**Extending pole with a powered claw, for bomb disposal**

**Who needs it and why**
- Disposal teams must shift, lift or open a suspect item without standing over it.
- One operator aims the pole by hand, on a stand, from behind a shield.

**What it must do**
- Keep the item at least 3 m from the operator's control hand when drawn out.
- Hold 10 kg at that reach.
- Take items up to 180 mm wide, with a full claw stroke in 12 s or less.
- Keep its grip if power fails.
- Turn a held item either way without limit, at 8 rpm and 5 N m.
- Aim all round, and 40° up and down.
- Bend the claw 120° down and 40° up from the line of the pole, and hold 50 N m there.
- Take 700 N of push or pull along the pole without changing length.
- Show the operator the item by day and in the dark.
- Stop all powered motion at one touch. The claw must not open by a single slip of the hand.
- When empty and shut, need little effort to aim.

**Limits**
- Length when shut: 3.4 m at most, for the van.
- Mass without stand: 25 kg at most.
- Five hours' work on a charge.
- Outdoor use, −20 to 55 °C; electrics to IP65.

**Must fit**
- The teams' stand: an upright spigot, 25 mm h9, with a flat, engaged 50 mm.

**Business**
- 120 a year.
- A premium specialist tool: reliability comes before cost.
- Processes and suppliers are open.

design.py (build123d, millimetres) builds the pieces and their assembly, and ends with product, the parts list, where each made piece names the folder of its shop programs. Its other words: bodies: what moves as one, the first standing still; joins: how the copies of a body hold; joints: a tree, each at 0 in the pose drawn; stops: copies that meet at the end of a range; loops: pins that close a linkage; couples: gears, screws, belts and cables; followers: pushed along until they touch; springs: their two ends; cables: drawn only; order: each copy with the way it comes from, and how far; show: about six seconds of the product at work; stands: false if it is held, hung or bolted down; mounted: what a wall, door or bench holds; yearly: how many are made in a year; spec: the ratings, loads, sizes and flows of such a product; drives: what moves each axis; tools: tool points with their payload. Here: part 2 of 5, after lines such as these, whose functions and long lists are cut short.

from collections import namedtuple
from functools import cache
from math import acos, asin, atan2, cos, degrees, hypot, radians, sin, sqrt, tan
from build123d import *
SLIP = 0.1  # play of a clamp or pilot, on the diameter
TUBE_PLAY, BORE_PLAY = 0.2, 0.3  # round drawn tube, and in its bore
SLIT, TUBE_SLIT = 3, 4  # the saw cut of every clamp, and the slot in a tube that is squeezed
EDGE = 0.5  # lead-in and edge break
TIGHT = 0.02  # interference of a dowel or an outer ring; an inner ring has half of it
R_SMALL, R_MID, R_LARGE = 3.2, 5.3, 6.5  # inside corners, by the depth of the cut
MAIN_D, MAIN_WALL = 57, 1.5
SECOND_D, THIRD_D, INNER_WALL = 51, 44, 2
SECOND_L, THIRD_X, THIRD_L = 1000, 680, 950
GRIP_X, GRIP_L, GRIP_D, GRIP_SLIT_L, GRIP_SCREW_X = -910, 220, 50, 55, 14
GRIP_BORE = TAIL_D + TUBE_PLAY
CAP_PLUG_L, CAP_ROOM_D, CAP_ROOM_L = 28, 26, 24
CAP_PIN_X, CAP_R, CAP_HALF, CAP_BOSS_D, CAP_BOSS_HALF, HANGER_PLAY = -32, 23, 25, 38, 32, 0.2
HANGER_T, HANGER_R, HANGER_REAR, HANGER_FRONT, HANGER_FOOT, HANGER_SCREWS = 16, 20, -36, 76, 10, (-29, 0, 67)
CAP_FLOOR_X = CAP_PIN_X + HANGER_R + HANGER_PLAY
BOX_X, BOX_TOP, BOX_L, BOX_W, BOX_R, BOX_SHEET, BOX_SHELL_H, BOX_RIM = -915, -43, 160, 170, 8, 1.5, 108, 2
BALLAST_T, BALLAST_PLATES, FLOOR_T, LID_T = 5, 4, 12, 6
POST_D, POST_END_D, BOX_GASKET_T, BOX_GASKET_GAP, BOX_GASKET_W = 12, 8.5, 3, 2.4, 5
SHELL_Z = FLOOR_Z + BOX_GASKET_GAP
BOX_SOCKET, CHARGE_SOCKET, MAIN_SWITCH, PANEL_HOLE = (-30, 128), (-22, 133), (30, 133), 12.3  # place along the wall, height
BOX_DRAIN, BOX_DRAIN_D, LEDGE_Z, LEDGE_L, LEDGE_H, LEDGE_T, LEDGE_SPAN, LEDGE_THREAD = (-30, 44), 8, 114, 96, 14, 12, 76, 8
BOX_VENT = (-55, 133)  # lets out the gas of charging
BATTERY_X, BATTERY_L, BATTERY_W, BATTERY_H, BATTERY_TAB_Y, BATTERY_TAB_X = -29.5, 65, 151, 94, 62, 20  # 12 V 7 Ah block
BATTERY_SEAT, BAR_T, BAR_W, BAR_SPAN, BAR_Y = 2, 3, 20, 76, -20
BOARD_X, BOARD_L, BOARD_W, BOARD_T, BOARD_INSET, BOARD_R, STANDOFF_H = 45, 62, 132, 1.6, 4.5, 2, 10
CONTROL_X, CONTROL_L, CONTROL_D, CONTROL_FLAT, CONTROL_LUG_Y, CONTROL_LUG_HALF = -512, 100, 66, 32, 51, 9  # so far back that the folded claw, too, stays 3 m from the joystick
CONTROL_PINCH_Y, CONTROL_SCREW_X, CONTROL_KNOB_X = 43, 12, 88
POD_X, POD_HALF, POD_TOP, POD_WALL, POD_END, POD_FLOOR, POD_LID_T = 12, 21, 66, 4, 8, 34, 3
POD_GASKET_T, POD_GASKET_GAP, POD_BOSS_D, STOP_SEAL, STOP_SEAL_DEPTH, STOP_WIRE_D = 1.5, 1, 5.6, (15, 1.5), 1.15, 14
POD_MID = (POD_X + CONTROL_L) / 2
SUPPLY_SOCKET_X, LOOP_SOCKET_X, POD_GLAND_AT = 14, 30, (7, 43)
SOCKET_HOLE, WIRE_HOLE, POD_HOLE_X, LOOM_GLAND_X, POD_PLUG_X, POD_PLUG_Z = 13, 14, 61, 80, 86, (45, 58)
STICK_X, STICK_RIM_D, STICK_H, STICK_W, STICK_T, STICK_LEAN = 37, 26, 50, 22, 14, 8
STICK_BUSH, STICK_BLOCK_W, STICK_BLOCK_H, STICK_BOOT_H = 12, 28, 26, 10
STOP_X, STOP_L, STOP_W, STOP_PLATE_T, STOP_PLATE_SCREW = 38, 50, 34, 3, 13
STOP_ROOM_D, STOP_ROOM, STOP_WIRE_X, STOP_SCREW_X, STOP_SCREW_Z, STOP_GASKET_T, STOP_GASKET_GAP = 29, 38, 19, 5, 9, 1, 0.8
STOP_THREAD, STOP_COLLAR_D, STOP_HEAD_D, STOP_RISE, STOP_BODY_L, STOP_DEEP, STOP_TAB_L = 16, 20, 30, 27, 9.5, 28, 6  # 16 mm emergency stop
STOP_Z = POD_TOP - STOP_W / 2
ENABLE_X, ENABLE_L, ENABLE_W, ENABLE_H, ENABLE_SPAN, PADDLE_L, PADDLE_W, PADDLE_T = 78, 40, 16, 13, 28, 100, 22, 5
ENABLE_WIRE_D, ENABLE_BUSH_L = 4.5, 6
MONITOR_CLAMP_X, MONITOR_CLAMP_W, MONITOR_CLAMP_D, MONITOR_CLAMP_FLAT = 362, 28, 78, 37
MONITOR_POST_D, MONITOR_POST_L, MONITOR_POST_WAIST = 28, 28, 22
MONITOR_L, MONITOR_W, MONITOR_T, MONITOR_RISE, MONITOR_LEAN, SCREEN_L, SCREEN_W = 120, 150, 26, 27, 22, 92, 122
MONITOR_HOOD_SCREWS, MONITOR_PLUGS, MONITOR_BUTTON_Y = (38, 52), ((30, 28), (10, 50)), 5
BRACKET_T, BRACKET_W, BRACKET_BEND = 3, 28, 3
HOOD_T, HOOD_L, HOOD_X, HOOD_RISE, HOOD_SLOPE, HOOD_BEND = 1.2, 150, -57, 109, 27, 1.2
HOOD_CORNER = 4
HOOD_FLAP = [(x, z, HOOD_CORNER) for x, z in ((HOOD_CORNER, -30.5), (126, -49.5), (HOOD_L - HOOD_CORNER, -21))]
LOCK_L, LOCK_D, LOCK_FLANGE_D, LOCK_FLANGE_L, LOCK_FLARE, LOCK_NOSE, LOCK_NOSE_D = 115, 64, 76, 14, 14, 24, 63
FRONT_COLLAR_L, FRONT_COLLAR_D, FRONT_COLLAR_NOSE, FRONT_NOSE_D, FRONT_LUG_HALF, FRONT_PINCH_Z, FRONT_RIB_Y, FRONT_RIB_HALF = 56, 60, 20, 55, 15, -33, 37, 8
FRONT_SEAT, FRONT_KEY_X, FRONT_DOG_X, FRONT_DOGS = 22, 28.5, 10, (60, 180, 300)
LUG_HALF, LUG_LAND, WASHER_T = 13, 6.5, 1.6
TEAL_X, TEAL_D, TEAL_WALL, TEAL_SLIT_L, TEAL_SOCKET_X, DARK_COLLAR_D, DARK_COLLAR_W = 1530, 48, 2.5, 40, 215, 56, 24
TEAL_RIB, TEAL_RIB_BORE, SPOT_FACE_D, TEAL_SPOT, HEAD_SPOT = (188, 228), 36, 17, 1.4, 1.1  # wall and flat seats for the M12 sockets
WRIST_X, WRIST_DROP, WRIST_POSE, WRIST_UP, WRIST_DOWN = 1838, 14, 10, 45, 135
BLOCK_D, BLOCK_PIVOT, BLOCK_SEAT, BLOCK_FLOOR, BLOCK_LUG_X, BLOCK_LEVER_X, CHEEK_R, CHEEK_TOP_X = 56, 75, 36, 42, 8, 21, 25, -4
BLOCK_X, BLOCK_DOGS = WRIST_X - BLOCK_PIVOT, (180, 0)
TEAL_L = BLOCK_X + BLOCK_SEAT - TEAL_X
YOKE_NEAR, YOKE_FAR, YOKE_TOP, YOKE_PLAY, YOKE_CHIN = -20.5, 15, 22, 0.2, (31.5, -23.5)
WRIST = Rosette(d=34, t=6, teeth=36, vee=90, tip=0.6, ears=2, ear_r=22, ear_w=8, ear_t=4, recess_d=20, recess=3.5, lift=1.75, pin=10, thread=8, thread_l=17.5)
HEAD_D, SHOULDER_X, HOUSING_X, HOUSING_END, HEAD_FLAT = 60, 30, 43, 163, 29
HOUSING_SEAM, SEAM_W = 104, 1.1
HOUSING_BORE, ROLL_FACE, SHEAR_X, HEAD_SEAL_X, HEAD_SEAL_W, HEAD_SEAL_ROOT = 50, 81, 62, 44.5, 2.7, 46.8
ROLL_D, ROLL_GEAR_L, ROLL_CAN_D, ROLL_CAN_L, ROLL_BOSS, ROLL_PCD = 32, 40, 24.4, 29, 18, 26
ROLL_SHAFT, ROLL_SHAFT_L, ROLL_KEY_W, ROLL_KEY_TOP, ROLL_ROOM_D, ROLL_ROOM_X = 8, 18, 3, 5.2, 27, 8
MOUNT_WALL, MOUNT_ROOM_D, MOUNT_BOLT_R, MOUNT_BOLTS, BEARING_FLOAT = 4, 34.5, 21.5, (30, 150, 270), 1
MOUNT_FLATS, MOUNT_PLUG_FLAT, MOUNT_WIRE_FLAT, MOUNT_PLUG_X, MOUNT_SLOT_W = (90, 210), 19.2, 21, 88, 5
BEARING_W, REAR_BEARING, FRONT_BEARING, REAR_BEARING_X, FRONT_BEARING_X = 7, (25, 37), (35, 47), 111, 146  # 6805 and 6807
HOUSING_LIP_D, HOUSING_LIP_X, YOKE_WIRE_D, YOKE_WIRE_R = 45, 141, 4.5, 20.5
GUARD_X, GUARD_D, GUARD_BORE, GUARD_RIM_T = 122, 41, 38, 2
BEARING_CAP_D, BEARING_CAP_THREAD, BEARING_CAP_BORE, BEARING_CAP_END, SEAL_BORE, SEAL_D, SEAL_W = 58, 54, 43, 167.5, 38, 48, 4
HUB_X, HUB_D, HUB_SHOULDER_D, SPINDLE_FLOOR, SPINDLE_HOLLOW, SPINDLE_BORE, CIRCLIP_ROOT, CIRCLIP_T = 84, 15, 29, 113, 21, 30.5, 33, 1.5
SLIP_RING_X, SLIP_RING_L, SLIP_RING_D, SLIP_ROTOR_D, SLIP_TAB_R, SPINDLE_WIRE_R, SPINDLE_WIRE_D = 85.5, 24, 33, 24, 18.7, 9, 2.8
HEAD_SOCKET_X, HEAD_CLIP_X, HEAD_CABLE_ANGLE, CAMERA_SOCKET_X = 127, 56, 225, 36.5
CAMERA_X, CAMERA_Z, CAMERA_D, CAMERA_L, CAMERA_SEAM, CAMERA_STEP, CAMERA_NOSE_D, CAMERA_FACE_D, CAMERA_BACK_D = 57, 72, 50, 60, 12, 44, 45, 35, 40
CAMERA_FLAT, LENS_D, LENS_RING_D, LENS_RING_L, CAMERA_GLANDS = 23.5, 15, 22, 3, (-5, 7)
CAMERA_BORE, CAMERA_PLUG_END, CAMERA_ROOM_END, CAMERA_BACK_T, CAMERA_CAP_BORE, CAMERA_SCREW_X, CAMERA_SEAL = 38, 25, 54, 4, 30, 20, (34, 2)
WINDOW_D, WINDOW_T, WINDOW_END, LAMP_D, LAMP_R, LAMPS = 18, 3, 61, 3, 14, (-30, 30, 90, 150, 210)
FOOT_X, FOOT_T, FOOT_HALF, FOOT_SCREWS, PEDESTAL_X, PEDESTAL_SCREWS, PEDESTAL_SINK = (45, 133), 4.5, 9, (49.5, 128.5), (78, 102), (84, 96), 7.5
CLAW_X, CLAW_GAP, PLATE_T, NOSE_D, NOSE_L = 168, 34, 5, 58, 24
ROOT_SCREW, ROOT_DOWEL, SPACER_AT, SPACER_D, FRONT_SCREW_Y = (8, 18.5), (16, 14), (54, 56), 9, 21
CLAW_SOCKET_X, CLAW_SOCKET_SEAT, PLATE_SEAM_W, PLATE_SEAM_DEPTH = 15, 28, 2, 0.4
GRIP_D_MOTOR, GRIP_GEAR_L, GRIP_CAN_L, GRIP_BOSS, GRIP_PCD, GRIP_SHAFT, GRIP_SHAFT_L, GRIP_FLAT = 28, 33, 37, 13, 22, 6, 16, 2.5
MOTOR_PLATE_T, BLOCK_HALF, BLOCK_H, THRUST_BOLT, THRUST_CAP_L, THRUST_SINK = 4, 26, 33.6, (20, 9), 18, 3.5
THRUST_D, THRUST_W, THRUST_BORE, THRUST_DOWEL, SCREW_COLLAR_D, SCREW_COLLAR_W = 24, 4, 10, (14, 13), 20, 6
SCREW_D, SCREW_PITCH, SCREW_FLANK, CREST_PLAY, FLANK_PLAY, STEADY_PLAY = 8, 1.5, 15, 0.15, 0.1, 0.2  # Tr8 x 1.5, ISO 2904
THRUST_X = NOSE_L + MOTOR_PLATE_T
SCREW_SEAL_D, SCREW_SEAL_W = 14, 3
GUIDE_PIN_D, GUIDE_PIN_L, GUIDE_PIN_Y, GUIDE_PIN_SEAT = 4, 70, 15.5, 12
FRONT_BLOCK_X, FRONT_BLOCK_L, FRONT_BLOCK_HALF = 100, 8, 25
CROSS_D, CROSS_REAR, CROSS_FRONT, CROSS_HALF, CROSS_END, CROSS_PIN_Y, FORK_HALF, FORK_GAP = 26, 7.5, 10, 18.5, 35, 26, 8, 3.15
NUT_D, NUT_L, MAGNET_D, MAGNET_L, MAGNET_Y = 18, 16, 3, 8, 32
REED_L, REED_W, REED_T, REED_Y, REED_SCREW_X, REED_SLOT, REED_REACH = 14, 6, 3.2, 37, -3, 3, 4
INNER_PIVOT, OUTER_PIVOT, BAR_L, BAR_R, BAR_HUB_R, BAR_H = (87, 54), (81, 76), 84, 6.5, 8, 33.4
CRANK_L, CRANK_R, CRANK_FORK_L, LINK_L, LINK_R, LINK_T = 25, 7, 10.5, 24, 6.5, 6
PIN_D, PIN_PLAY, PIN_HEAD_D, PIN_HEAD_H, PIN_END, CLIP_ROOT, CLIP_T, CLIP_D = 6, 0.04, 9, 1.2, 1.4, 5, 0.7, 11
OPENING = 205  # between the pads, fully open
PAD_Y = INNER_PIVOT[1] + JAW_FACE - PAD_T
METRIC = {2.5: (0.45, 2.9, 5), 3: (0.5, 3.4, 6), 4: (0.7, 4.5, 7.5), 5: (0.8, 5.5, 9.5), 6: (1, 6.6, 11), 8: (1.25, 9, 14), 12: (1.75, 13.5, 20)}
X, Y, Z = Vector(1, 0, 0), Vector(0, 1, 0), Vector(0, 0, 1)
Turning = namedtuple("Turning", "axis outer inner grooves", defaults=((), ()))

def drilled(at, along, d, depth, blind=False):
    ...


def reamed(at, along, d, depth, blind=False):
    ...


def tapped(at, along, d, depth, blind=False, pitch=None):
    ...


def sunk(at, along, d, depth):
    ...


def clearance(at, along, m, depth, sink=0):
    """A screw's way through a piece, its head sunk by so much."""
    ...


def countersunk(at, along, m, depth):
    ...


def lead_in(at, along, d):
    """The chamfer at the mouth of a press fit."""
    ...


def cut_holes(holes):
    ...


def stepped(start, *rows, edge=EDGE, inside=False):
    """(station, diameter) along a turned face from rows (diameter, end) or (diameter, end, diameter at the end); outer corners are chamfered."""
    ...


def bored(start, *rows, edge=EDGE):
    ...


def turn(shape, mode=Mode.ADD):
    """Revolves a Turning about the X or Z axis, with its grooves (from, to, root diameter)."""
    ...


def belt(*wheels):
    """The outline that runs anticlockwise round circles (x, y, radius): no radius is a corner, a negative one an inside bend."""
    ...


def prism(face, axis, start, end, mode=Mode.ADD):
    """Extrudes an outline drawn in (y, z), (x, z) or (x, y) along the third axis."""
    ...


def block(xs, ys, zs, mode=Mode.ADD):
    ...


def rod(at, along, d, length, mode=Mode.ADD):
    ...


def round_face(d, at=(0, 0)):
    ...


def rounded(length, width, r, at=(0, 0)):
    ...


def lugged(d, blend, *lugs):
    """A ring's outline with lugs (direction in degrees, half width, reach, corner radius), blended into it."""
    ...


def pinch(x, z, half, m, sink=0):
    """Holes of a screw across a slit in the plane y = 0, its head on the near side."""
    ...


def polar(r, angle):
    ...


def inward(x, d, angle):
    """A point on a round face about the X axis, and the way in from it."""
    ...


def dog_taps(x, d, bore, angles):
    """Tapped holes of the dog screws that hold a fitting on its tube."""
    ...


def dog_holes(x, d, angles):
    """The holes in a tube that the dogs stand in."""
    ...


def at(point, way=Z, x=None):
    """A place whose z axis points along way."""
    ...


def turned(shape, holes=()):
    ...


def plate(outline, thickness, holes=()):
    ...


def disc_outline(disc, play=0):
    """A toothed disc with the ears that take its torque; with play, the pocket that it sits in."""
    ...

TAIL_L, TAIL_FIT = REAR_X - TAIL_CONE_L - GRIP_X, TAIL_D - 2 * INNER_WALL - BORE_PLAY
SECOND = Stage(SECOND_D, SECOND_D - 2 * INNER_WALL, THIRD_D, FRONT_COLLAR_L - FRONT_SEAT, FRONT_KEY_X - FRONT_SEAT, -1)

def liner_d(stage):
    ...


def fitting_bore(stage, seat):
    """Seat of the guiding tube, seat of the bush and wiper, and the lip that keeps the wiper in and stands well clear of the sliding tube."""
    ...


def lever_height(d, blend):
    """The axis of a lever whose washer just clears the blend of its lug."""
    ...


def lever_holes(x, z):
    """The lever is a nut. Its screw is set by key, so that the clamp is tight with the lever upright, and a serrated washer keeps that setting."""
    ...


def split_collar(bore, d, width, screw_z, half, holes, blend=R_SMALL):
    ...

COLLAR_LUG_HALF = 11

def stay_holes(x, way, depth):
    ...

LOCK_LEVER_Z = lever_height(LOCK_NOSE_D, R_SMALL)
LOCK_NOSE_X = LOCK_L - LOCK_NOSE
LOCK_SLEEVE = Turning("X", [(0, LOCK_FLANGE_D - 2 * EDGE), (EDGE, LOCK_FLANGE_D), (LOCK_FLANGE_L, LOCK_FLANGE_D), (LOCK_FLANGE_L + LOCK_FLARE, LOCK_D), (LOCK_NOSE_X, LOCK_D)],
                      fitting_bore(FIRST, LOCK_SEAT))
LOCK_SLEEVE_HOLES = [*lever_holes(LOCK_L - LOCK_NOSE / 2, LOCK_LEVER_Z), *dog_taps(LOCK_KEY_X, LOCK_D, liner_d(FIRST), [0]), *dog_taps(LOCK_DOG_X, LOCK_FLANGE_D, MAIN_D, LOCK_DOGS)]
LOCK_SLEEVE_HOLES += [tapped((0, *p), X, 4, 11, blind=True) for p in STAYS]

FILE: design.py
def make_lock_sleeve():
    top = LOCK_LEVER_Z + LUG_LAND
    with BuildPart() as sleeve:
        turn(Turning("X", LOCK_SLEEVE.outer))
        prism(lugged(LOCK_NOSE_D, R_SMALL, (90, LUG_HALF, top, 4)), "X", LOCK_NOSE_X, LOCK_L)
        turn(Turning("X", LOCK_SLEEVE.inner), Mode.SUBTRACT)
        block((LOCK_NOSE_X - SLIT, LOCK_NOSE_X), (-LOCK_D, LOCK_D), (0, top), Mode.SUBTRACT)  # frees the nose, so that it can close
        block((LOCK_NOSE_X, LOCK_L), (-SLIT / 2, SLIT / 2), (0, top), Mode.SUBTRACT)
        cut_holes(LOCK_SLEEVE_HOLES)
    return sleeve.part


FRONT_NOSE_X = FRONT_COLLAR_L - FRONT_COLLAR_NOSE
FRONT_PINCH_X = FRONT_COLLAR_L - FRONT_COLLAR_NOSE / 2
FRONT_LUG_REACH = LUG_LAND + 1.5 - FRONT_PINCH_Z
FRONT_COLLAR_BORE = Turning("X", fitting_bore(SECOND, FRONT_SEAT))
FRONT_COLLAR_HOLES = [*pinch(FRONT_PINCH_X, FRONT_PINCH_Z, FRONT_LUG_HALF, 6), *dog_taps(FRONT_KEY_X, 2 * FRONT_RIB_Y, liner_d(SECOND), [0]), *dog_taps(FRONT_DOG_X, FRONT_COLLAR_D, SECOND_D, FRONT_DOGS)]


def make_front_collar():
    with BuildPart() as collar:
        prism(lugged(FRONT_COLLAR_D, R_LARGE, (0, FRONT_RIB_HALF, FRONT_RIB_Y, 3)), "X", 0, FRONT_NOSE_X)
        prism(lugged(FRONT_NOSE_D, R_SMALL, (270, FRONT_LUG_HALF, FRONT_LUG_REACH, 5)), "X", FRONT_NOSE_X, FRONT_COLLAR_L)  # thin, so that the knob's force goes into the grip
        chamfer([e for end in (0, -1) for e in collar.faces().sort_by(Axis.X)[end].edges()], EDGE)
        turn(FRONT_COLLAR_BORE, Mode.SUBTRACT)
        block((FRONT_NOSE_X - SLIT, FRONT_NOSE_X), (-FRONT_COLLAR_D, FRONT_COLLAR_D), (0, -FRONT_LUG_REACH), Mode.SUBTRACT)
        block((FRONT_NOSE_X, FRONT_COLLAR_L), (-SLIT / 2, SLIT / 2), (0, -FRONT_LUG_REACH), Mode.SUBTRACT)
        cut_holes(FRONT_COLLAR_HOLES)
    return collar.part


# ---------------------------------------------------------------- rear grip, hanger and battery box
GRIP_SLEEVE = Turning("X", [(0, GRIP_D), (GRIP_L, GRIP_D)], bored(0, (GRIP_BORE, GRIP_L)))
GRIP_SLEEVE_HOLES = [drilled(*inward(GRIP_SCREW_X, GRIP_D, angle), METRIC[5][1], (GRIP_D - GRIP_BORE) / 2 + 1) for angle in (180, 0)]


def make_grip_sleeve():
    with BuildPart() as sleeve:
        turn(GRIP_SLEEVE)
        prism(belt((GRIP_L - GRIP_SLIT_L, 0, TUBE_SLIT / 2), (GRIP_L + TUBE_SLIT, 0, TUBE_SLIT / 2)), "Z", 0, GRIP_D, Mode.SUBTRACT)
        cut_holes(GRIP_SLEEVE_HOLES)
    return sleeve.part


# The bolt's head passes the near cheek and clamps the hanger to the far one
REAR_CAP_HOLES = [drilled((CAP_PIN_X, -CAP_BOSS_HALF, 0), Y, METRIC[8][2], CAP_BOSS_HALF), tapped((CAP_PIN_X, CAP_BOSS_HALF, 0), -Y, 8, CAP_BOSS_HALF - HANGER_T / 2)]
REAR_CAP_HOLES += [tapped((GRIP_SCREW_X, side * TAIL_FIT / 2, 0), Y * -side, 5, (TAIL_FIT - CAP_ROOM_D) / 2 + 1) for side in (-1, 1)]


def make_rear_cap():
    with BuildPart() as cap:
        prism(belt((0, -CAP_R), (0, CAP_R), (CAP_PIN_X, 0, CAP_R)), "Y", -CAP_HALF, CAP_HALF)
        rod((CAP_PIN_X, -CAP_BOSS_HALF, 0), Y, CAP_BOSS_D, 2 * CAP_BOSS_HALF)
        turn(Turning("X", [(0, TAIL_FIT), (CAP_PLUG_L - EDGE, TAIL_FIT), (CAP_PLUG_L, TAIL_FIT - 2 * EDGE)]))
        chamfer([e for e in cap.edges() if abs(e.center().Y) > CAP_BOSS_HALF - 0.1], 2)
        rod((CAP_PLUG_L, 0, 0), -X, CAP_ROOM_D, CAP_ROOM_L, Mode.SUBTRACT)
        block((CAP_FLOOR_X, CAP_PIN_X - CAP_R), (-HANGER_T / 2 - HANGER_PLAY, HANGER_T / 2), (-CAP_R, CAP_R), Mode.SUBTRACT)
        cut_holes(REAR_CAP_HOLES)
    return cap.part


HANGER_HOLES = [drilled((0, -HANGER_T / 2, 0), Y, METRIC[8][1], HANGER_T), *[tapped((x, 0, BOX_TOP), Z, 6, HANGER_FOOT + 2, blind=not x) for x in HANGER_SCREWS]]


def make_hanger():
    top, side = BOX_TOP + HANGER_FOOT, HANGER_R + R_MID
    shoulder = (HANGER_R - 4, HANGER_R - 4, 4)  # lies against the floor of the cap's slot, so that the box cannot swing
    outline = belt((HANGER_REAR, BOX_TOP), (HANGER_FRONT, BOX_TOP), (HANGER_FRONT - 3, top - 3, 3), (side, top + R_MID, -R_MID), shoulder, (0, 0, HANGER_R), (-side, top + R_MID, -R_MID), (HANGER_REAR + 3, top - 3, 3))
    with BuildPart() as hanger:
        prism(outline, "Y", -HANGER_T / 2, HANGER_T / 2)
        cut_holes(HANGER_HOLES)
    return hanger.part


POSTS = [(sx * (BOX_L / 2 - BOX_R), sy * (BOX_W / 2 - BOX_R)) for sx in (-1, 1) for sy in (-1, 1)]
BAR_SCREWS = [(BATTERY_X + side * BAR_SPAN / 2, BAR_Y) for side in (-1, 1)]
BOARD_SCREWS = [(sx * (BOARD_L / 2 - BOARD_INSET), sy * (BOARD_W / 2 - BOARD_INSET)) for sx in (-1, 1) for sy in (-1, 1)]
LID_SCREWS = [(GRIP_X + CAP_PIN_X + x - BOX_X, 0) for x in HANGER_SCREWS]
BOX_FLOOR_HOLES = [tapped((*p, FLOOR_T), -Z, 5, 7.5, blind=True) for p in BAR_SCREWS] + [tapped((BOARD_X + x, y, FLOOR_T), -Z, 3, 7.5, blind=True) for x, y in BOARD_SCREWS]
BOX_FLOOR_HOLES += [drilled((*p, FLOOR_T), -Z, METRIC[5][1], FLOOR_T) for p in POSTS]


def box_outline(*holes):
    outline = rounded(BOX_L + 2 * BOX_RIM, BOX_W + 2 * BOX_RIM, BOX_R + BOX_RIM)
    return outline - [round_face(d, p) for d, places in holes for p in places] if holes else outline


def make_ballast_plate():
    return plate(box_outline((METRIC[6][1], POSTS)), BALLAST_T)


def make_box_floor():
    with BuildPart() as floor:
        prism(box_outline(), "Z", 0, FLOOR_T)
        prism(rounded(BATTERY_L + 1, BATTERY_W + 1, R_SMALL, (BATTERY_X, 0)), "Z", FLOOR_T - BATTERY_SEAT, FLOOR_T, Mode.SUBTRACT)
        cut_holes(BOX_FLOOR_HOLES)
    return floor.part


def make_box_lid():
    return plate(box_outline((METRIC[5][1], POSTS), (METRIC[6][1], LID_SCREWS)), LID_T)


def make_box_gasket():
    inset = BOX_GASKET_W - BOX_RIM
    room = rounded(BOX_L - 2 * inset, BOX_W - 2 * inset, 1) - [round_face(POST_D + 2, p) for p in POSTS]  # it lies under the posts too
    return plate(box_outline((POST_END_D + 0.2, POSTS)) - room, BOX_GASKET_T)


# The ends of a post pass the gaskets and bear on floor and lid: they set the squeeze
BOX_POST = Turning("Z", stepped(-BOX_GASKET_GAP, (POST_END_D, 0), (POST_D, BOX_SHELL_H), (POST_END_D, BOX_SHELL_H + BOX_GASKET_GAP), edge=0.2))
BOX_POST_HOLES = [tapped((0, 0, -BOX_GASKET_GAP), Z, 5, 15, blind=True), tapped((0, 0, BOX_SHELL_H + BOX_GASKET_GAP), -Z, 5, 15, blind=True)]


def make_box_post():
    return turned(BOX_POST, BOX_POST_HOLES)


def ledge_holes(end):
    return [drilled((end * LEDGE_SPAN / 2, side * BOX_W / 2, LEDGE_Z - SHELL_Z), Y * -side, METRIC[4][1], BOX_SHEET) for side in (-1, 1)]  # the far ledge matches the near one


FRONT_SHELL_HOLES = [drilled((BOX_L / 2, BOX_SOCKET[0], BOX_SOCKET[1] - SHELL_Z), -X, PANEL_HOLE, BOX_SHEET), *ledge_holes(1)]
REAR_SHELL_HOLES = [*[drilled((-BOX_L / 2, y, z - SHELL_Z), X, PANEL_HOLE, BOX_SHEET) for y, z in (MAIN_SWITCH, BOX_VENT)], *ledge_holes(-1),
                    *[drilled((x, -BOX_W / 2, z - SHELL_Z), Y, d, BOX_SHEET) for (x, z), d in ((CHARGE_SOCKET, PANEL_HOLE), (BOX_DRAIN, BOX_DRAIN_D))]]


def box_shell(side, holes):
    with BuildPart() as shell:
        prism(rounded(BOX_L, BOX_W, BOX_R) - rounded(BOX_L - 2 * BOX_SHEET, BOX_W - 2 * BOX_SHEET, BOX_R - BOX_SHEET), "Z", 0, BOX_SHELL_H)
        block((0, -side * BOX_L), (-BOX_W, BOX_W), (0, BOX_SHELL_H), Mode.SUBTRACT)
        cut_holes(holes)
    return shell.part


def make_box_front_shell():
    return box_shell(1, FRONT_SHELL_HOLES)


def make_box_rear_shell():
    return box_shell(-1, REAR_SHELL_HOLES)


def make_battery_bar():
    return plate(rounded(BAR_SPAN + 16, BAR_W, 4) - [round_face(METRIC[5][1], (side * BAR_SPAN / 2, 0)) for side in (-1, 1)], BAR_T)


def make_control_board():
    return plate(rounded(BOARD_L, BOARD_W, BOARD_R) - [round_face(3.2, p) for p in BOARD_SCREWS], BOARD_T)


# ---------------------------------------------------------------- control clamp
POD_L = CONTROL_L - POD_X
POD_SCREWS = [side * (POD_L - POD_END) / 2 for side in (-1, 1)]
ENABLE_SCREWS = [side * ENABLE_SPAN / 2 for side in (-1, 1)]
CONTROL_WALL = CONTROL_FLAT - MAIN_D / 2 + 1
CONTROL_CLAMP_HOLES = [
    *[h for x in (CONTROL_SCREW_X, CONTROL_KNOB_X) for h in (drilled((x, CONTROL_PINCH_Y, CONTROL_LUG_HALF), -Z, METRIC[5][1], CONTROL_LUG_HALF), tapped((x, CONTROL_PINCH_Y, -CONTROL_LUG_HALF), Z, 5, CONTROL_LUG_HALF))],
    *[tapped((POD_MID + x, 0, POD_TOP + POD_GASKET_GAP), -Z, 3, 8.5, blind=True) for x in POD_SCREWS],
    drilled((POD_HOLE_X, 0, POD_FLOOR), -Z, WIRE_HOLE, POD_FLOOR - MAIN_D / 2 + 2),
    tapped((LOOM_GLAND_X, 0, POD_FLOOR), -Z, 12, POD_FLOOR - MAIN_D / 2 + 2, pitch=1.5),
    tapped((SUPPLY_SOCKET_X, -CONTROL_FLAT, 0), Y, 12, CONTROL_WALL, pitch=1),
    tapped((LOOP_SOCKET_X, 0, -CONTROL_FLAT), Z, 12, CONTROL_WALL, pitch=1),
    drilled((ENABLE_X, 0, -CONTROL_FLAT), Z, ENABLE_WIRE_D, CONTROL_WALL),
    *[tapped((ENABLE_X + x, 0, -CONTROL_FLAT), Z, 3, CONTROL_WALL) for x in ENABLE_SCREWS],
    *[tapped((STOP_X + STOP_SCREW_X, POD_HALF, STOP_Z + side * STOP_SCREW_Z), -Y, 3, POD_WALL) for side in (-1, 1)],
    drilled((STOP_X + STOP_WIRE_X, POD_HALF, STOP_Z), -Y, STOP_WIRE_D, POD_WALL + 1),
    tapped((CONTROL_L, *POD_GLAND_AT), -X, 8, POD_END + 2, pitch=1),
]


def pod_room():
    return rounded(POD_L - 2 * POD_END, 2 * (POD_HALF - POD_WALL), R_MID)


def make_control_clamp():
    ear = (0, CONTROL_LUG_HALF, CONTROL_LUG_Y, 3)
    with BuildPart() as clamp:
        prism(lugged(CONTROL_D, R_LARGE, ear), "X", 0, POD_X)
        prism(lugged(CONTROL_D, R_LARGE, ear, (90, POD_HALF, POD_TOP, 0)), "X", POD_X, CONTROL_L)
        block((0, CONTROL_L), (-CONTROL_FLAT, CONTROL_D), (-CONTROL_FLAT, POD_TOP), Mode.INTERSECT)  # flats for the sockets
        for x in POD_SCREWS:
            rod((POD_MID + x, 0, POD_TOP), Z, POD_BOSS_D, POD_GASKET_GAP)  # the lid is screwed down on these
        turn(Turning("X", bored(0, (MAIN_D + SLIP, CONTROL_L))), Mode.SUBTRACT)
        prism(Pos(POD_MID, 0) * pod_room(), "Z", POD_FLOOR, POD_TOP, Mode.SUBTRACT)
        block((0, CONTROL_L), (0, CONTROL_LUG_Y), (-SLIT / 2, SLIT / 2), Mode.SUBTRACT)
        cut_holes(CONTROL_CLAMP_HOLES)
    return clamp.part


def pod_outline(hole):
    return rounded(POD_L, 2 * POD_HALF, 1) - [round_face(hole, (x, 0)) for x in POD_SCREWS]


def make_pod_lid():
    return plate(pod_outline(METRIC[3][1]) - round_face(STICK_BUSH + 0.3, (STICK_X - POD_MID, 0)), POD_LID_T)


def make_pod_gasket():
    return plate(pod_outline(POD_BOSS_D + 0.2) - pod_room(), POD_GASKET_T)


# The button is fitted and wired on its plate, which is then screwed to the housing
STOP_PLATE_SCREWS = [(sx * STOP_PLATE_SCREW, sy * STOP_PLATE_SCREW) for sx in (-1, 1) for sy in (-1, 1)]
STOP_HOUSING_HOLES = [sunk((STOP_L, 0, 0), -X, STOP_ROOM_D, STOP_ROOM), drilled((STOP_WIRE_X, -STOP_W / 2, 0), Y, STOP_WIRE_D - 2, STOP_W / 2 - 10), *[tapped((STOP_L, *p), -X, 3, 10, blind=True) for p in STOP_PLATE_SCREWS]]
STOP_SCREW_HOLES = [h for side in (-1, 1) for way, sink in ((-Y, 8), (Y, 0)) for h in clearance(Vector(STOP_SCREW_X, 0, side * STOP_SCREW_Z) - way * STOP_W / 2, way, 3, STOP_W / 2, sink)]
STOP_HOUSING_HOLES += STOP_SCREW_HOLES
STOP_SEAL_SEAT = sunk((STOP_WIRE_X, -STOP_W / 2, 0), Y, STOP_SEAL[0] + 2 * STOP_SEAL[1], STOP_SEAL_DEPTH)


def make_stop_housing():
    with BuildPart() as housing:
        prism(rounded(STOP_W, STOP_W, 2), "X", 0, STOP_L)
        cut_holes([*STOP_HOUSING_HOLES, STOP_SEAL_SEAT])
    return housing.part


def stop_outline(hole):
    return rounded(STOP_W, STOP_W, 2) - round_face(hole) - [round_face(METRIC[3][1], p) for p in STOP_PLATE_SCREWS]


def make_stop_plate():
    return plate(stop_outline(STOP_THREAD + 0.2), STOP_PLATE_T)


def make_stop_gasket():
    return plate(stop_outline(STOP_ROOM_D), STOP_GASKET_T)


# ---------------------------------------------------------------- monitor
MONITOR_PINCH_Z = -MONITOR_CLAMP_D / 2 + 2
MONITOR_CLAMP_HOLES = [*pinch(MONITOR_CLAMP_W / 2, MONITOR_PINCH_Z - 3, COLLAR_LUG_HALF, 5, sink=1), *stay_holes(0, X, MONITOR_CLAMP_W),
                       tapped((MONITOR_CLAMP_W / 2, 0, MONITOR_CLAMP_FLAT), -Z, 6, MONITOR_CLAMP_FLAT - MAIN_D / 2 + 1)]


def make_monitor_clamp():
    with BuildPart() as clamp:
        add(split_collar(MAIN_D, MONITOR_CLAMP_D, MONITOR_CLAMP_W, MONITOR_PINCH_Z - 3, COLLAR_LUG_HALF, MONITOR_CLAMP_HOLES))
        block((0, MONITOR_CLAMP_W), (-MAIN_D, MAIN_D), (MONITOR_CLAMP_FLAT, MAIN_D), Mode.SUBTRACT)
    return clamp.part


MONITOR_POST = Turning("Z", stepped(0, (MONITOR_POST_WAIST, MONITOR_POST_L - 6), (MONITOR_POST_D, MONITOR_POST_L), edge=1))
MONITOR_POST_HOLES = [tapped((0, 0, 0), Z, 6, MONITOR_POST_L)]


def make_monitor_post():
    return turned(MONITOR_POST, MONITOR_POST_HOLES)


def channel(half, height, t, bend):
    """Section of a sheet bent to a U: half its inner width, its legs rising from the outer face at 0."""
    x, y = half - bend, t + bend
    return belt((x, y, y), (half + t, height), (half, height), (x, y, -bend), (-x, y, -bend), (-half, height), (-half - t, height), (-x, y, y))


MONITOR_BRACKET_HOLES = [drilled((0, 0, 0), Z, METRIC[6][1], BRACKET_T), *[drilled((0, side * MONITOR_W / 2, MONITOR_RISE), Y * side, METRIC[5][1], BRACKET_T) for side in (-1, 1)]]


def make_monitor_bracket():
    half = BRACKET_W / 2
    with BuildPart() as bracket:
        prism(channel(MONITOR_W / 2, MONITOR_RISE + half, BRACKET_T, BRACKET_BEND), "X", -half, half)
        prism(belt((-half, 0), (half, 0), (0, MONITOR_RISE, half)), "Y", -MONITOR_W, MONITOR_W, Mode.INTERSECT)
        cut_holes(MONITOR_BRACKET_HOLES)
    return bracket.part


MONITOR_TURN = Rot(0, -MONITOR_LEAN, 0)
HOOD_PLACE = Pos(HOOD_X, 0, HOOD_RISE) * Rot(0, HOOD_SLOPE, 0)
HOOD_HOLES = [drilled((HOOD_PLACE.inverse() * MONITOR_TURN * Pos(x, side * (MONITOR_W / 2 + HOOD_T), 0)).position, Y * -side, METRIC[4][1], HOOD_T) for x in MONITOR_HOOD_SCREWS for side in (-1, 1)]


def make_hood():
    with BuildPart() as hood:
        prism(channel(MONITOR_W / 2, HOOD_CORNER + 1 - HOOD_FLAP[1][1], HOOD_T, HOOD_BEND).rotate(Axis.Z, 180), "X", 0, HOOD_L)
        prism(belt((0, 0), *HOOD_FLAP, (HOOD_L, 0)), "Y", -MONITOR_W, MONITOR_W, Mode.INTERSECT)
        cut_holes(HOOD_HOLES)
    return hood.part


# ---------------------------------------------------------------- front tube and wrist
TEAL_SEAT = THIRD_X + THIRD_L - TEAL_X + EDGE  # the end of the third tube clears the corner of its seat
TEAL_BORE = TEAL_D - 2 * TEAL_WALL
FRONT_TUBE = Turning("X", [(0, TEAL_D), (TEAL_L, TEAL_D)], bored(0, (THIRD_D + TUBE_PLAY, TEAL_SEAT), (TEAL_BORE, TEAL_RIB[0]), (TEAL_RIB_BORE, TEAL_RIB[1]), (TEAL_BORE, TEAL_L)))
FRONT_TUBE_HOLES = [sunk((TEAL_SOCKET_X, -TEAL_D / 2, 0), Y, SPOT_FACE_D, TEAL_SPOT), tapped((TEAL_SOCKET_X, -TEAL_D / 2, 0), Y, 12, (TEAL_D - TEAL_RIB_BORE) / 2 + 2, pitch=1)]
# Dog screws key the front tube to the third tube and the wrist block to the front tube, so that the head stays on with both clamps undone
FRONT_TUBE_HOLES += [drilled(*inward(DARK_COLLAR_W / 2, TEAL_D, 90), 6.2, 3), *dog_holes(BLOCK_X + BLOCK_LEVER_X - TEAL_X, TEAL_D, BLOCK_DOGS)]


def make_front_tube():
    with BuildPart() as tube:
        turn(FRONT_TUBE)
        prism(belt((-TUBE_SLIT, 0, TUBE_SLIT / 2), (TEAL_SLIT_L, 0, TUBE_SLIT / 2)), "Z", -TEAL_D, 0, Mode.SUBTRACT)
        cut_holes(FRONT_TUBE_HOLES)
    return tube.part


WRIST_LEVER_Z = lever_height(BLOCK_D, R_MID)
WRIST_EYE = (BLOCK_PIVOT, BLOCK_D / 2, -WRIST_DROP)
WRIST_BLOCK_HOLES = [*lever_holes(BLOCK_LEVER_X, WRIST_LEVER_Z), reamed(WRIST_EYE, -Y, WRIST.pin, BLOCK_D / 2 - YOKE_FAR), lead_in(WRIST_EYE, -Y, WRIST.pin), *dog_taps(BLOCK_LEVER_X, BLOCK_D, TEAL_D, BLOCK_DOGS)]


def cheek_outline():
    over = BLOCK_D / 2 + 1
    return belt((BLOCK_FLOOR, over), (BLOCK_FLOOR, -over), (BLOCK_PIVOT, -WRIST_DROP, CHEEK_R), (BLOCK_PIVOT + CHEEK_TOP_X, over))


def make_wrist_block():
    r, top, low, end = BLOCK_D / 2, WRIST_LEVER_Z + LUG_LAND, -WRIST_DROP - CHEEK_R - 1, BLOCK_PIVOT + CHEEK_R + 1
    with BuildPart(mode=Mode.PRIVATE) as fork:
        prism(belt((-r, low), (r, low), (0, 0, r)), "X", BLOCK_FLOOR, end)
        prism(cheek_outline(), "Y", -BLOCK_D, BLOCK_D, Mode.INTERSECT)
        block((BLOCK_FLOOR, end), (YOKE_NEAR - YOKE_PLAY, YOKE_FAR + YOKE_PLAY), (low, top), Mode.SUBTRACT)
        prism(Pos(BLOCK_PIVOT, -WRIST_DROP) * disc_outline(WRIST, SLIP), "Y", -r, 0, Mode.SUBTRACT)
    with BuildPart() as wrist:
        rod((0, 0, 0), X, BLOCK_D, BLOCK_LUG_X)
        chamfer(wrist.edges().sort_by(Axis.X)[0], 1)
        prism(lugged(BLOCK_D, R_MID, (90, LUG_HALF, top, 2)), "X", BLOCK_LUG_X, BLOCK_FLOOR)
        add(fork.part)
        turn(Turning("X", [(0, TEAL_D + SLIP + 2 * EDGE), (EDGE, TEAL_D + SLIP), (BLOCK_SEAT, TEAL_D + SLIP)]), Mode.SUBTRACT)
        block((BLOCK_SEAT - SLIT - 1, BLOCK_SEAT - 1), (-BLOCK_D, BLOCK_D), (0, top), Mode.SUBTRACT)
        block((0, BLOCK_SEAT - 1), (-SLIT / 2, SLIT / 2), (0, top), Mode.SUBTRACT)
        cut_holes(WRIST_BLOCK_HOLES)
    return wrist.part


# ---------------------------------------------------------------- roll drive
HEAD_SPIGOT_D = HOUSING_BORE - 0.06
MOUNT_BOLT_AT = [polar(MOUNT_BOLT_R, angle) for angle in MOUNT_BOLTS]
YOKE_SPIGOT = Turning("X", [(HOUSING_X, HEAD_SPIGOT_D), (ROLL_FACE - 1, HEAD_SPIGOT_D), (ROLL_FACE, HEAD_SPIGOT_D - 2)], grooves=[(HEAD_SEAL_X, HEAD_SEAL_X + HEAD_SEAL_W, HEAD_SEAL_ROOT)])
GEAR_ROOM_X = ROLL_FACE - ROLL_GEAR_L - 2
YOKE_ROOM = Turning("X", [(ROLL_ROOM_X, ROLL_ROOM_D), (GEAR_ROOM_X, ROLL_ROOM_D), (GEAR_ROOM_X, ROLL_D + 1), (ROLL_FACE, ROLL_D + 1)])
YOKE_HOLES = [
    reamed((0, YOKE_NEAR + WRIST.t, -WRIST_DROP), Y, WRIST.pin, YOKE_FAR - YOKE_NEAR - WRIST.t),
    *[tapped((ROLL_FACE, *p), -X, 3, 11, blind=True) for p in MOUNT_BOLT_AT],
    drilled((ROLL_FACE, 0, YOKE_WIRE_R), -X, YOKE_WIRE_D, ROLL_FACE - CAMERA_SOCKET_X),
    *[tapped((SHEAR_X, side * HOUSING_BORE / 2, 0), Y * -side, 4, (HOUSING_BORE - ROLL_D) / 2) for side in (-1, 1)],
    *[h for way in (-Z, Y) for h in (tapped(X * CAMERA_SOCKET_X - way * HEAD_FLAT, way, 8, 6, pitch=1), drilled(X * CAMERA_SOCKET_X - way * HEAD_FLAT, way, 7, HEAD_FLAT - ROLL_ROOM_D / 2 + 1))],
]


def make_yoke():
    # the underside is cut away, so that the head folds far down
    side = belt((HOUSING_X, -HEAD_D / 2), (HOUSING_X, HEAD_FLAT), (SHOULDER_X, HEAD_FLAT), (SHOULDER_X, YOKE_TOP), (2, YOKE_TOP - 6, 6), (0, -WRIST_DROP, CHEEK_R), (*YOKE_CHIN, -R_LARGE))
    with BuildPart() as yoke:
        rod((SHOULDER_X, 0, 0), X, HEAD_D, HOUSING_X - SHOULDER_X)
        block((-CHEEK_R, SHOULDER_X), (YOKE_NEAR, YOKE_FAR), (-HEAD_D, HEAD_D))
        block((SHOULDER_X, HOUSING_X), (-HEAD_FLAT, -HEAD_D), (-HEAD_D, HEAD_D), Mode.SUBTRACT)
        prism(side, "Y", -HEAD_D, HEAD_D, Mode.INTERSECT)
        turn(YOKE_SPIGOT)
        turn(YOKE_ROOM, Mode.SUBTRACT)
        prism(Pos(0, -WRIST_DROP) * disc_outline(WRIST, SLIP), "Y", YOKE_NEAR, YOKE_NEAR + WRIST.t, Mode.SUBTRACT)
        cut_holes(YOKE_HOLES)
    return yoke.part


MOUNT_END = REAR_BEARING_X + BEARING_W
ROLL_SCREWS = [polar(ROLL_PCD / 2, 45 + 90 * k) for k in range(4)]
MOUNT_L, MOUNT_STEP = MOUNT_END - ROLL_FACE, REAR_BEARING_X - BEARING_FLOAT - 2
MOTOR_MOUNT = Turning("X", stepped(ROLL_FACE, (HEAD_SPIGOT_D, MOUNT_END)),
                      bored(ROLL_FACE, (ROLL_BOSS + SLIP, ROLL_FACE + MOUNT_WALL), (MOUNT_ROOM_D, REAR_BEARING_X - BEARING_FLOAT), (REAR_BEARING[1] + 0.01, MOUNT_END)))
MOTOR_MOUNT_HOLES = [*[h for p in ROLL_SCREWS for h in countersunk((ROLL_FACE + MOUNT_WALL, *p), -X, 3, MOUNT_WALL)],
                     *[drilled((x, *p), way, METRIC[3][1], MOUNT_L / 2) for p in MOUNT_BOLT_AT for x, way in ((ROLL_FACE, X), (MOUNT_END, -X))]]
MOUNT_SLOT = (SLIP_RING_X + MOUNT_SLOT_W / 2, MOUNT_END + MOUNT_SLOT_W)  # takes the tab and the leads of the slip ring

def make_motor_mount():
    with BuildPart() as mount:
        turn(MOTOR_MOUNT)
        for angle in MOUNT_FLATS:  # each bears a connector, and lets its leads past the bearing
            for flat, end in ((MOUNT_PLUG_FLAT, MOUNT_STEP), (MOUNT_WIRE_FLAT, MOUNT_END)):
                prism(Rot(0, 0, angle) * Pos(flat + HEAD_D / 2, 0) * Face.make_rect(HEAD_D, HEAD_D), "X", ROLL_FACE, end, Mode.SUBTRACT)
        prism(belt(*[(x, 0, MOUNT_SLOT_W / 2) for x in MOUNT_SLOT]), "Y", -HEAD_D, 0, Mode.SUBTRACT)
        cut_holes(MOTOR_MOUNT_HOLES)
    return mount.part


# It keeps the slack of the leads off the turning spindle
WIRE_GUARD = Turning("X", stepped(GUARD_X, (GUARD_D, HOUSING_LIP_X - GUARD_RIM_T), (HOUSING_BORE - SLIP, HOUSING_LIP_X), edge=0.3), bored(GUARD_X, (GUARD_BORE, HOUSING_LIP_X), edge=0.3))


def make_wire_guard():
    return turned(WIRE_GUARD)


HOUSING_WALL = (HEAD_D - HOUSING_BORE) / 2
CABLE_SIDE = Vector(0, *polar(1, HEAD_CABLE_ANGLE))
CLIP_REACH, CLIP_SHEET = 11.5, 1
CLIP_SIDE = Vector(0, *polar(1, HEAD_CABLE_ANGLE + 20))
FRONT_BEARING_END = FRONT_BEARING_X + BEARING_W
DRIVE_HOUSING = Turning("X", stepped(HOUSING_X, (HEAD_D, HOUSING_END)),
                        bored(HOUSING_X, (HOUSING_BORE, HOUSING_LIP_X), (HOUSING_LIP_D, FRONT_BEARING_X), (FRONT_BEARING[1] + 0.01, FRONT_BEARING_END - EDGE), (BEARING_CAP_THREAD, HOUSING_END)),
                        [(HOUSING_SEAM, HOUSING_SEAM + SEAM_W, HEAD_D - 0.8)])
DRIVE_HOUSING_HOLES = [
    *[h for side in (-1, 1) for h in countersunk((SHEAR_X, side * HEAD_D / 2, 0), Y * -side, 4, HOUSING_WALL + 1)],
    *[tapped((x, 0, HEAD_FLAT), -Z, 3, HOUSING_WALL) for x in FOOT_SCREWS],
    tapped(X * HEAD_SOCKET_X + CABLE_SIDE * HEAD_D / 2, -CABLE_SIDE, 12, HOUSING_WALL + 1.5, pitch=1),
    tapped(X * HEAD_CLIP_X + CLIP_SIDE * HEAD_D / 2, -CLIP_SIDE, 4, HOUSING_WALL + 1),
]
HEAD_SOCKET_SEAT = sunk(X * HEAD_SOCKET_X + CABLE_SIDE * HEAD_D / 2, -CABLE_SIDE, SPOT_FACE_D, HEAD_SPOT)


def make_drive_housing():
    with BuildPart() as housing:
        turn(DRIVE_HOUSING)
        block((HOUSING_X, HOUSING_END), (-HEAD_D, HEAD_D), (HEAD_FLAT, HEAD_D), Mode.SUBTRACT)  # seat of the camera bracket
        cut_holes([*DRIVE_HOUSING_HOLES, HEAD_SOCKET_SEAT])
    return housing.part


# It clamps the outer ring of the front bearing and holds the seal; it is set with thread lock, by a hook spanner
BEARING_CAP_RIM = HOUSING_END + 0.2
BEARING_CAP = Turning("X", stepped(FRONT_BEARING_END, (BEARING_CAP_THREAD, BEARING_CAP_RIM), (BEARING_CAP_D, BEARING_CAP_END)),
                      bored(FRONT_BEARING_END, (BEARING_CAP_BORE, BEARING_CAP_END - SEAL_W), (SEAL_D, BEARING_CAP_END)), [(BEARING_CAP_RIM - 2, BEARING_CAP_RIM, BEARING_CAP_THREAD - 1.6)])
BEARING_CAP_HOLES = [drilled(*inward((BEARING_CAP_RIM + BEARING_CAP_END) / 2, BEARING_CAP_D, angle), 2, 2.5, blind=True) for angle in (0, 180)]


def make_bearing_cap():
    return turned(BEARING_CAP, BEARING_CAP_HOLES)


NOSE_END, HUB_BORE, HUB_SEAT, HUB_END = CLAW_X + NOSE_L, ROLL_SHAFT + 0.02, ROLL_FACE + ROLL_SHAFT_L + 1, REAR_BEARING_X - EDGE
GRIP_BACK = NOSE_END - GRIP_GEAR_L - GRIP_CAN_L
THRUST_BOLTS = [(sy * THRUST_BOLT[0], sz * THRUST_BOLT[1]) for sy in (-1, 1) for sz in (-1, 1)]
THRUST_DOWELS = [(side * THRUST_DOWEL[0], side * THRUST_DOWEL[1]) for side in (-1, 1)]
ROOT_DOWELS = [((ROOT_DOWEL[0], sy * ROOT_DOWEL[1], sz * CLAW_GAP / 2), Z * -sz) for sz in (1, -1) for sy in (-1, 1)]
# Each seat is larger than the one behind it: seal and bearings go on from the rear, each to its shoulder, and touch nothing on the way
SPINDLE = Turning("X", stepped(HUB_X, (HUB_D - 0.04, HUB_END), (REAR_BEARING[0] + TIGHT / 2, MOUNT_END), (HUB_SHOULDER_D, MOUNT_END + 1), (FRONT_BEARING[0] - 0.4, FRONT_BEARING_X - 4),
                               (FRONT_BEARING[0] + TIGHT / 2, FRONT_BEARING_END), (SEAL_BORE, CLAW_X), (NOSE_D, NOSE_END)),
                  [(HUB_X, HUB_BORE + 2 * EDGE), (HUB_X + EDGE, HUB_BORE), (HUB_SEAT, HUB_BORE), (HUB_SEAT, ROLL_SHAFT - 1), (SPINDLE_FLOOR, ROLL_SHAFT - 1), (SPINDLE_FLOOR, SPINDLE_HOLLOW), (GRIP_BACK - 2, SPINDLE_HOLLOW),
                   (GRIP_BACK - 2, SPINDLE_BORE), (NOSE_END - EDGE, SPINDLE_BORE), (NOSE_END, SPINDLE_BORE + 2 * EDGE)],
                  [(FRONT_BEARING_X - CIRCLIP_T - 0.1, FRONT_BEARING_X, CIRCLIP_ROOT), (CLAW_X - 1.6, CLAW_X, SEAL_BORE - 0.8)])
CLAW_INLET = (CLAW_X + CLAW_SOCKET_X, NOSE_D / 2, 0)
SPINDLE_HOLES = [
    *[tapped((NOSE_END, *p), -X, 3, 8, blind=True) for p in THRUST_BOLTS], *[reamed((NOSE_END, *p), -X, 3 + TIGHT, 4.5, blind=True) for p in THRUST_DOWELS],
    *[tapped((CLAW_X + ROOT_SCREW[0], sy * ROOT_SCREW[1], sz * CLAW_GAP / 2), Z * -sz, 5, 9, blind=True) for sy in (-1, 1) for sz in (-1, 1)],
    *[reamed(X * CLAW_X + p, way, 4 - TIGHT, 5, blind=True) for p, way in ROOT_DOWELS],
    *[drilled((HUB_END, 0, side * SPINDLE_WIRE_R), X, SPINDLE_WIRE_D, SPINDLE_FLOOR - HUB_END) for side in (-1, 1)],
    sunk(CLAW_INLET, -Y, 12, NOSE_D / 2 - CLAW_SOCKET_SEAT), tapped(CLAW_INLET, -Y, 8, (NOSE_D - SPINDLE_BORE) / 2 + 1, pitch=1),
]


def make_spindle():
    with BuildPart() as spindle:
        turn(SPINDLE)
        for side in (-1, 1):
            block((CLAW_X, NOSE_END), (-NOSE_D, NOSE_D), (side * CLAW_GAP / 2, side * NOSE_D), Mode.SUBTRACT)
        block((HUB_X, SPINDLE_FLOOR), (0, ROLL_KEY_TOP + 0.2), (-ROLL_KEY_W / 2, ROLL_KEY_W / 2), Mode.SUBTRACT)  # keyway DIN 6885
        cut_holes(SPINDLE_HOLES)
    return spindle.part


# ---------------------------------------------------------------- camera
CAMERA_CAN = Turning("X", stepped(CAMERA_SEAM, (CAMERA_D, CAMERA_STEP), (CAMERA_NOSE_D, CAMERA_L - 6), (CAMERA_NOSE_D, CAMERA_L, CAMERA_FACE_D), (LENS_RING_D, CAMERA_L + LENS_RING_L), edge=0.7),
                     bored(CAMERA_SEAM, (CAMERA_BORE, CAMERA_ROOM_END), (WINDOW_D + 2 * SLIP, WINDOW_END), (LENS_D, CAMERA_L + LENS_RING_L)), [(CAMERA_STEP - 3 - SEAM_W, CAMERA_STEP - 3, CAMERA_D - 0.8)])
CAMERA_CAN_HOLES = [tapped((x - CAMERA_X, 0, -CAMERA_FLAT), Z, 4, CAMERA_FLAT - CAMERA_BORE / 2 + 1) for x in PEDESTAL_SCREWS]
CAMERA_CAN_HOLES += [h for angle in (180, 0) for h in countersunk(*inward(CAMERA_SCREW_X, CAMERA_D, angle), 3, (CAMERA_D - CAMERA_BORE) / 2 + 1)]
# The infrared lamps are potted in ports of their own, clear of the window; there is none at the bottom, so the module goes in upright only
CAMERA_CAN_HOLES += [drilled((CAMERA_L, *polar(LAMP_R, angle)), -X, LAMP_D + 2 * SLIP, CAMERA_L - CAMERA_ROOM_END) for angle in LAMPS]


def make_camera_can():
    with BuildPart() as can:
        turn(CAMERA_CAN)
        block((0, CAMERA_L), (-CAMERA_D, CAMERA_D), (-CAMERA_FLAT, -CAMERA_D), Mode.SUBTRACT)
        cut_holes(CAMERA_CAN_HOLES)
    return can.part


CAMERA_CAP = Turning("X", stepped(0, (CAMERA_BACK_D, 8, CAMERA_D), (CAMERA_D, CAMERA_SEAM), (CAMERA_BORE - 0.06, CAMERA_PLUG_END), edge=0.7),
                     bored(0, (0, CAMERA_BACK_T), (CAMERA_CAP_BORE, CAMERA_PLUG_END)), [(CAMERA_SEAM + 1.5, CAMERA_SEAM + 1.5 + HEAD_SEAL_W, CAMERA_SEAL[0] + 0.8)])
CAMERA_GLAND_HOLES = [tapped((0, 0, z), X, 8, CAMERA_BACK_T, pitch=1) for z in CAMERA_GLANDS]
CAMERA_CAP_HOLES = [*CAMERA_GLAND_HOLES, *[tapped(*inward(CAMERA_SCREW_X, CAMERA_BORE, angle), 3, (CAMERA_BORE - CAMERA_CAP_BORE) / 2 + 0.5) for angle in (180, 0)]]


def make_camera_cap():
    return turned(CAMERA_CAP, CAMERA_CAP_HOLES)


PEDESTAL_TOP = CAMERA_Z - CAMERA_FLAT
CAMERA_BRACKET_HOLES = [*[h for x in PEDESTAL_SCREWS for h in clearance((x, 0, HEAD_FLAT), Z, 4, PEDESTAL_TOP - HEAD_FLAT, PEDESTAL_SINK)], *[drilled((x, 0, HEAD_FLAT), Z, METRIC[3][1], FOOT_T) for x in FOOT_SCREWS]]


def make_camera_bracket():
    (a, b), (p, q), top = FOOT_X, PEDESTAL_X, HEAD_FLAT + FOOT_T
    outline = belt((a, HEAD_FLAT), (b, HEAD_FLAT), (b, top), (q + R_MID, top + R_MID, -R_MID), (q, PEDESTAL_TOP), (p, PEDESTAL_TOP), (p - R_MID, top + R_MID, -R_MID), (a, top))
    with BuildPart() as bracket:
        prism(outline, "Y", -FOOT_HALF, FOOT_HALF)
        cut_holes(CAMERA_BRACKET_HOLES)
    return bracket.part


# ---------------------------------------------------------------- claw
def crank_pin(angle):
    """Where the crank of an inner bar ends when the finger has swung out by that angle."""
    return INNER_PIVOT[0] + CRANK_L * sin(angle), INNER_PIVOT[1] - CRANK_L * cos(angle)


def crosshead_at(angle):
    x, y = crank_pin(angle)
    return x - sqrt(LINK_L**2 - (y - CROSS_PIN_Y) ** 2)


SHUT_ANGLE, OPEN_ANGLE = asin(-PAD_Y / BAR_L), asin((OPENING / 2 - PAD_Y) / BAR_L)
CROSS_SHUT, CROSS_X, CROSS_OPEN = (crosshead_at(angle) for angle in (SHUT_ANGLE, 0, OPEN_ANGLE))
# A reed opens as the magnet comes within its reach. They are set on their slots: one just after the pads meet, the other just before the open stop.
REEDS_X = [round(x + MAGNET_L / 2 - CROSS_REAR) for x in (CROSS_SHUT - 0.4 - REED_REACH, CROSS_OPEN - 1 + REED_REACH)]
GRIP_SCREWS = [polar(GRIP_PCD / 2, 45 + 90 * k) for k in range(4)]
MOTOR_PLATE_HOLES = [*[h for p in GRIP_SCREWS for h in countersunk((MOTOR_PLATE_T, *p), -X, 3, MOTOR_PLATE_T)], *[h for p in THRUST_BOLTS for h in clearance((MOTOR_PLATE_T, *p), -X, 3, MOTOR_PLATE_T)],
                     *[reamed((MOTOR_PLATE_T, *p), -X, 3 - TIGHT, MOTOR_PLATE_T) for p in THRUST_DOWELS]]


def make_motor_plate():
    with BuildPart() as piece:
        prism(rounded(2 * BLOCK_HALF, BLOCK_H, 5) - round_face(GRIP_BOSS + SLIP), "X", 0, MOTOR_PLATE_T)
        cut_holes(MOTOR_PLATE_HOLES)
    return piece.part


THRUST_ROOM = 2 * THRUST_W + SCREW_COLLAR_W + 0.1
THRUST_CAP_HOLES = [*[h for p in THRUST_BOLTS for h in clearance((THRUST_CAP_L, *p), -X, 3, THRUST_CAP_L, THRUST_SINK)], drilled((THRUST_CAP_L, 0, 0), -X, THRUST_BORE + 0.5, THRUST_CAP_L - THRUST_ROOM),
                    *[reamed((THRUST_CAP_L, side * GUIDE_PIN_Y, 0), -X, GUIDE_PIN_D - TIGHT, GUIDE_PIN_SEAT, blind=True) for side in (-1, 1)], *[reamed((0, *p), X, 3 + TIGHT, 4.5, blind=True) for p in THRUST_DOWELS]]
SCREW_SEAL_SEAT = sunk((THRUST_CAP_L, 0, 0), -X, SCREW_SEAL_D, SCREW_SEAL_W)


def make_thrust_cap():
    with BuildPart() as cap:
        prism(rounded(2 * BLOCK_HALF, BLOCK_H, 5), "X", 0, THRUST_CAP_L)
        rod((0, 0, 0), X, THRUST_D + 0.4, THRUST_ROOM, Mode.SUBTRACT)
        cut_holes([*THRUST_CAP_HOLES, SCREW_SEAL_SEAT])
    return cap.part


SCREW_RELIEF = THRUST_CAP_L + 0.2
SCREW_THREAD = (SCREW_RELIEF + 3, FRONT_BLOCK_X - THRUST_X - 0.5)
SCREW_MEAN, SCREW_ROOT = SCREW_D - SCREW_PITCH / 2, SCREW_D - SCREW_PITCH - 2 * CREST_PLAY
# The motor's shaft and the nut guide the screw; its tip has play in its bush, which is only a steady
LEAD_SCREW = Turning("X", stepped(0.3, (THRUST_BORE - 0.04, THRUST_W), (SCREW_COLLAR_D, THRUST_W + SCREW_COLLAR_W), (THRUST_BORE - 0.04, SCREW_RELIEF), (SCREW_D, SCREW_THREAD[1]), (PIN_D - STEADY_PLAY, SCREW_THREAD[1] + 7.5), edge=0.4),
                     grooves=[(SCREW_RELIEF, SCREW_THREAD[0], SCREW_ROOT - 0.2)])
SET_SCREW_X = THRUST_W + SCREW_COLLAR_W / 2
LEAD_SCREW_HOLES = [reamed((0.3, 0, 0), X, GRIP_SHAFT, GRIP_SHAFT_L - MOTOR_PLATE_T, blind=True), tapped((SET_SCREW_X, 0, SCREW_COLLAR_D / 2), -Z, 3, SCREW_COLLAR_D / 2 - 2)]


def groove_width(d, inside=False):
    """Of the trapezoid groove, at a diameter."""
    return (SCREW_PITCH + FLANK_PLAY) / 2 + (SCREW_MEAN - d if inside else d - SCREW_MEAN) * tan(radians(SCREW_FLANK))


def cut_thread(start, turns, diameters, inside=False):
    """A right-hand groove along X between two diameters; at start its middle lies on the +Y side."""
    corners = [(d / 2, 0, side * groove_width(d, inside) / 2) for side, order in ((-1, 1), (1, -1)) for d in diameters[::order]]
    one = Solid.sweep(Face(Wire.make_polygon(corners)), Wire([Edge.make_helix(SCREW_PITCH, SCREW_PITCH, SCREW_MEAN / 2)]), is_frenet=True)
    for k in range(turns):
        add(at(X * (start + k * SCREW_PITCH), X, Y) * one, mode=Mode.SUBTRACT)


SCREW_START = SCREW_THREAD[0] - SCREW_PITCH


def make_lead_screw():
    with BuildPart() as piece:
        turn(LEAD_SCREW)
        cut_thread(SCREW_START, int((SCREW_THREAD[1] - SCREW_START) / SCREW_PITCH) + 2, (SCREW_ROOT, SCREW_D + 0.4))
        cut_holes(LEAD_SCREW_HOLES)
    return piece.part
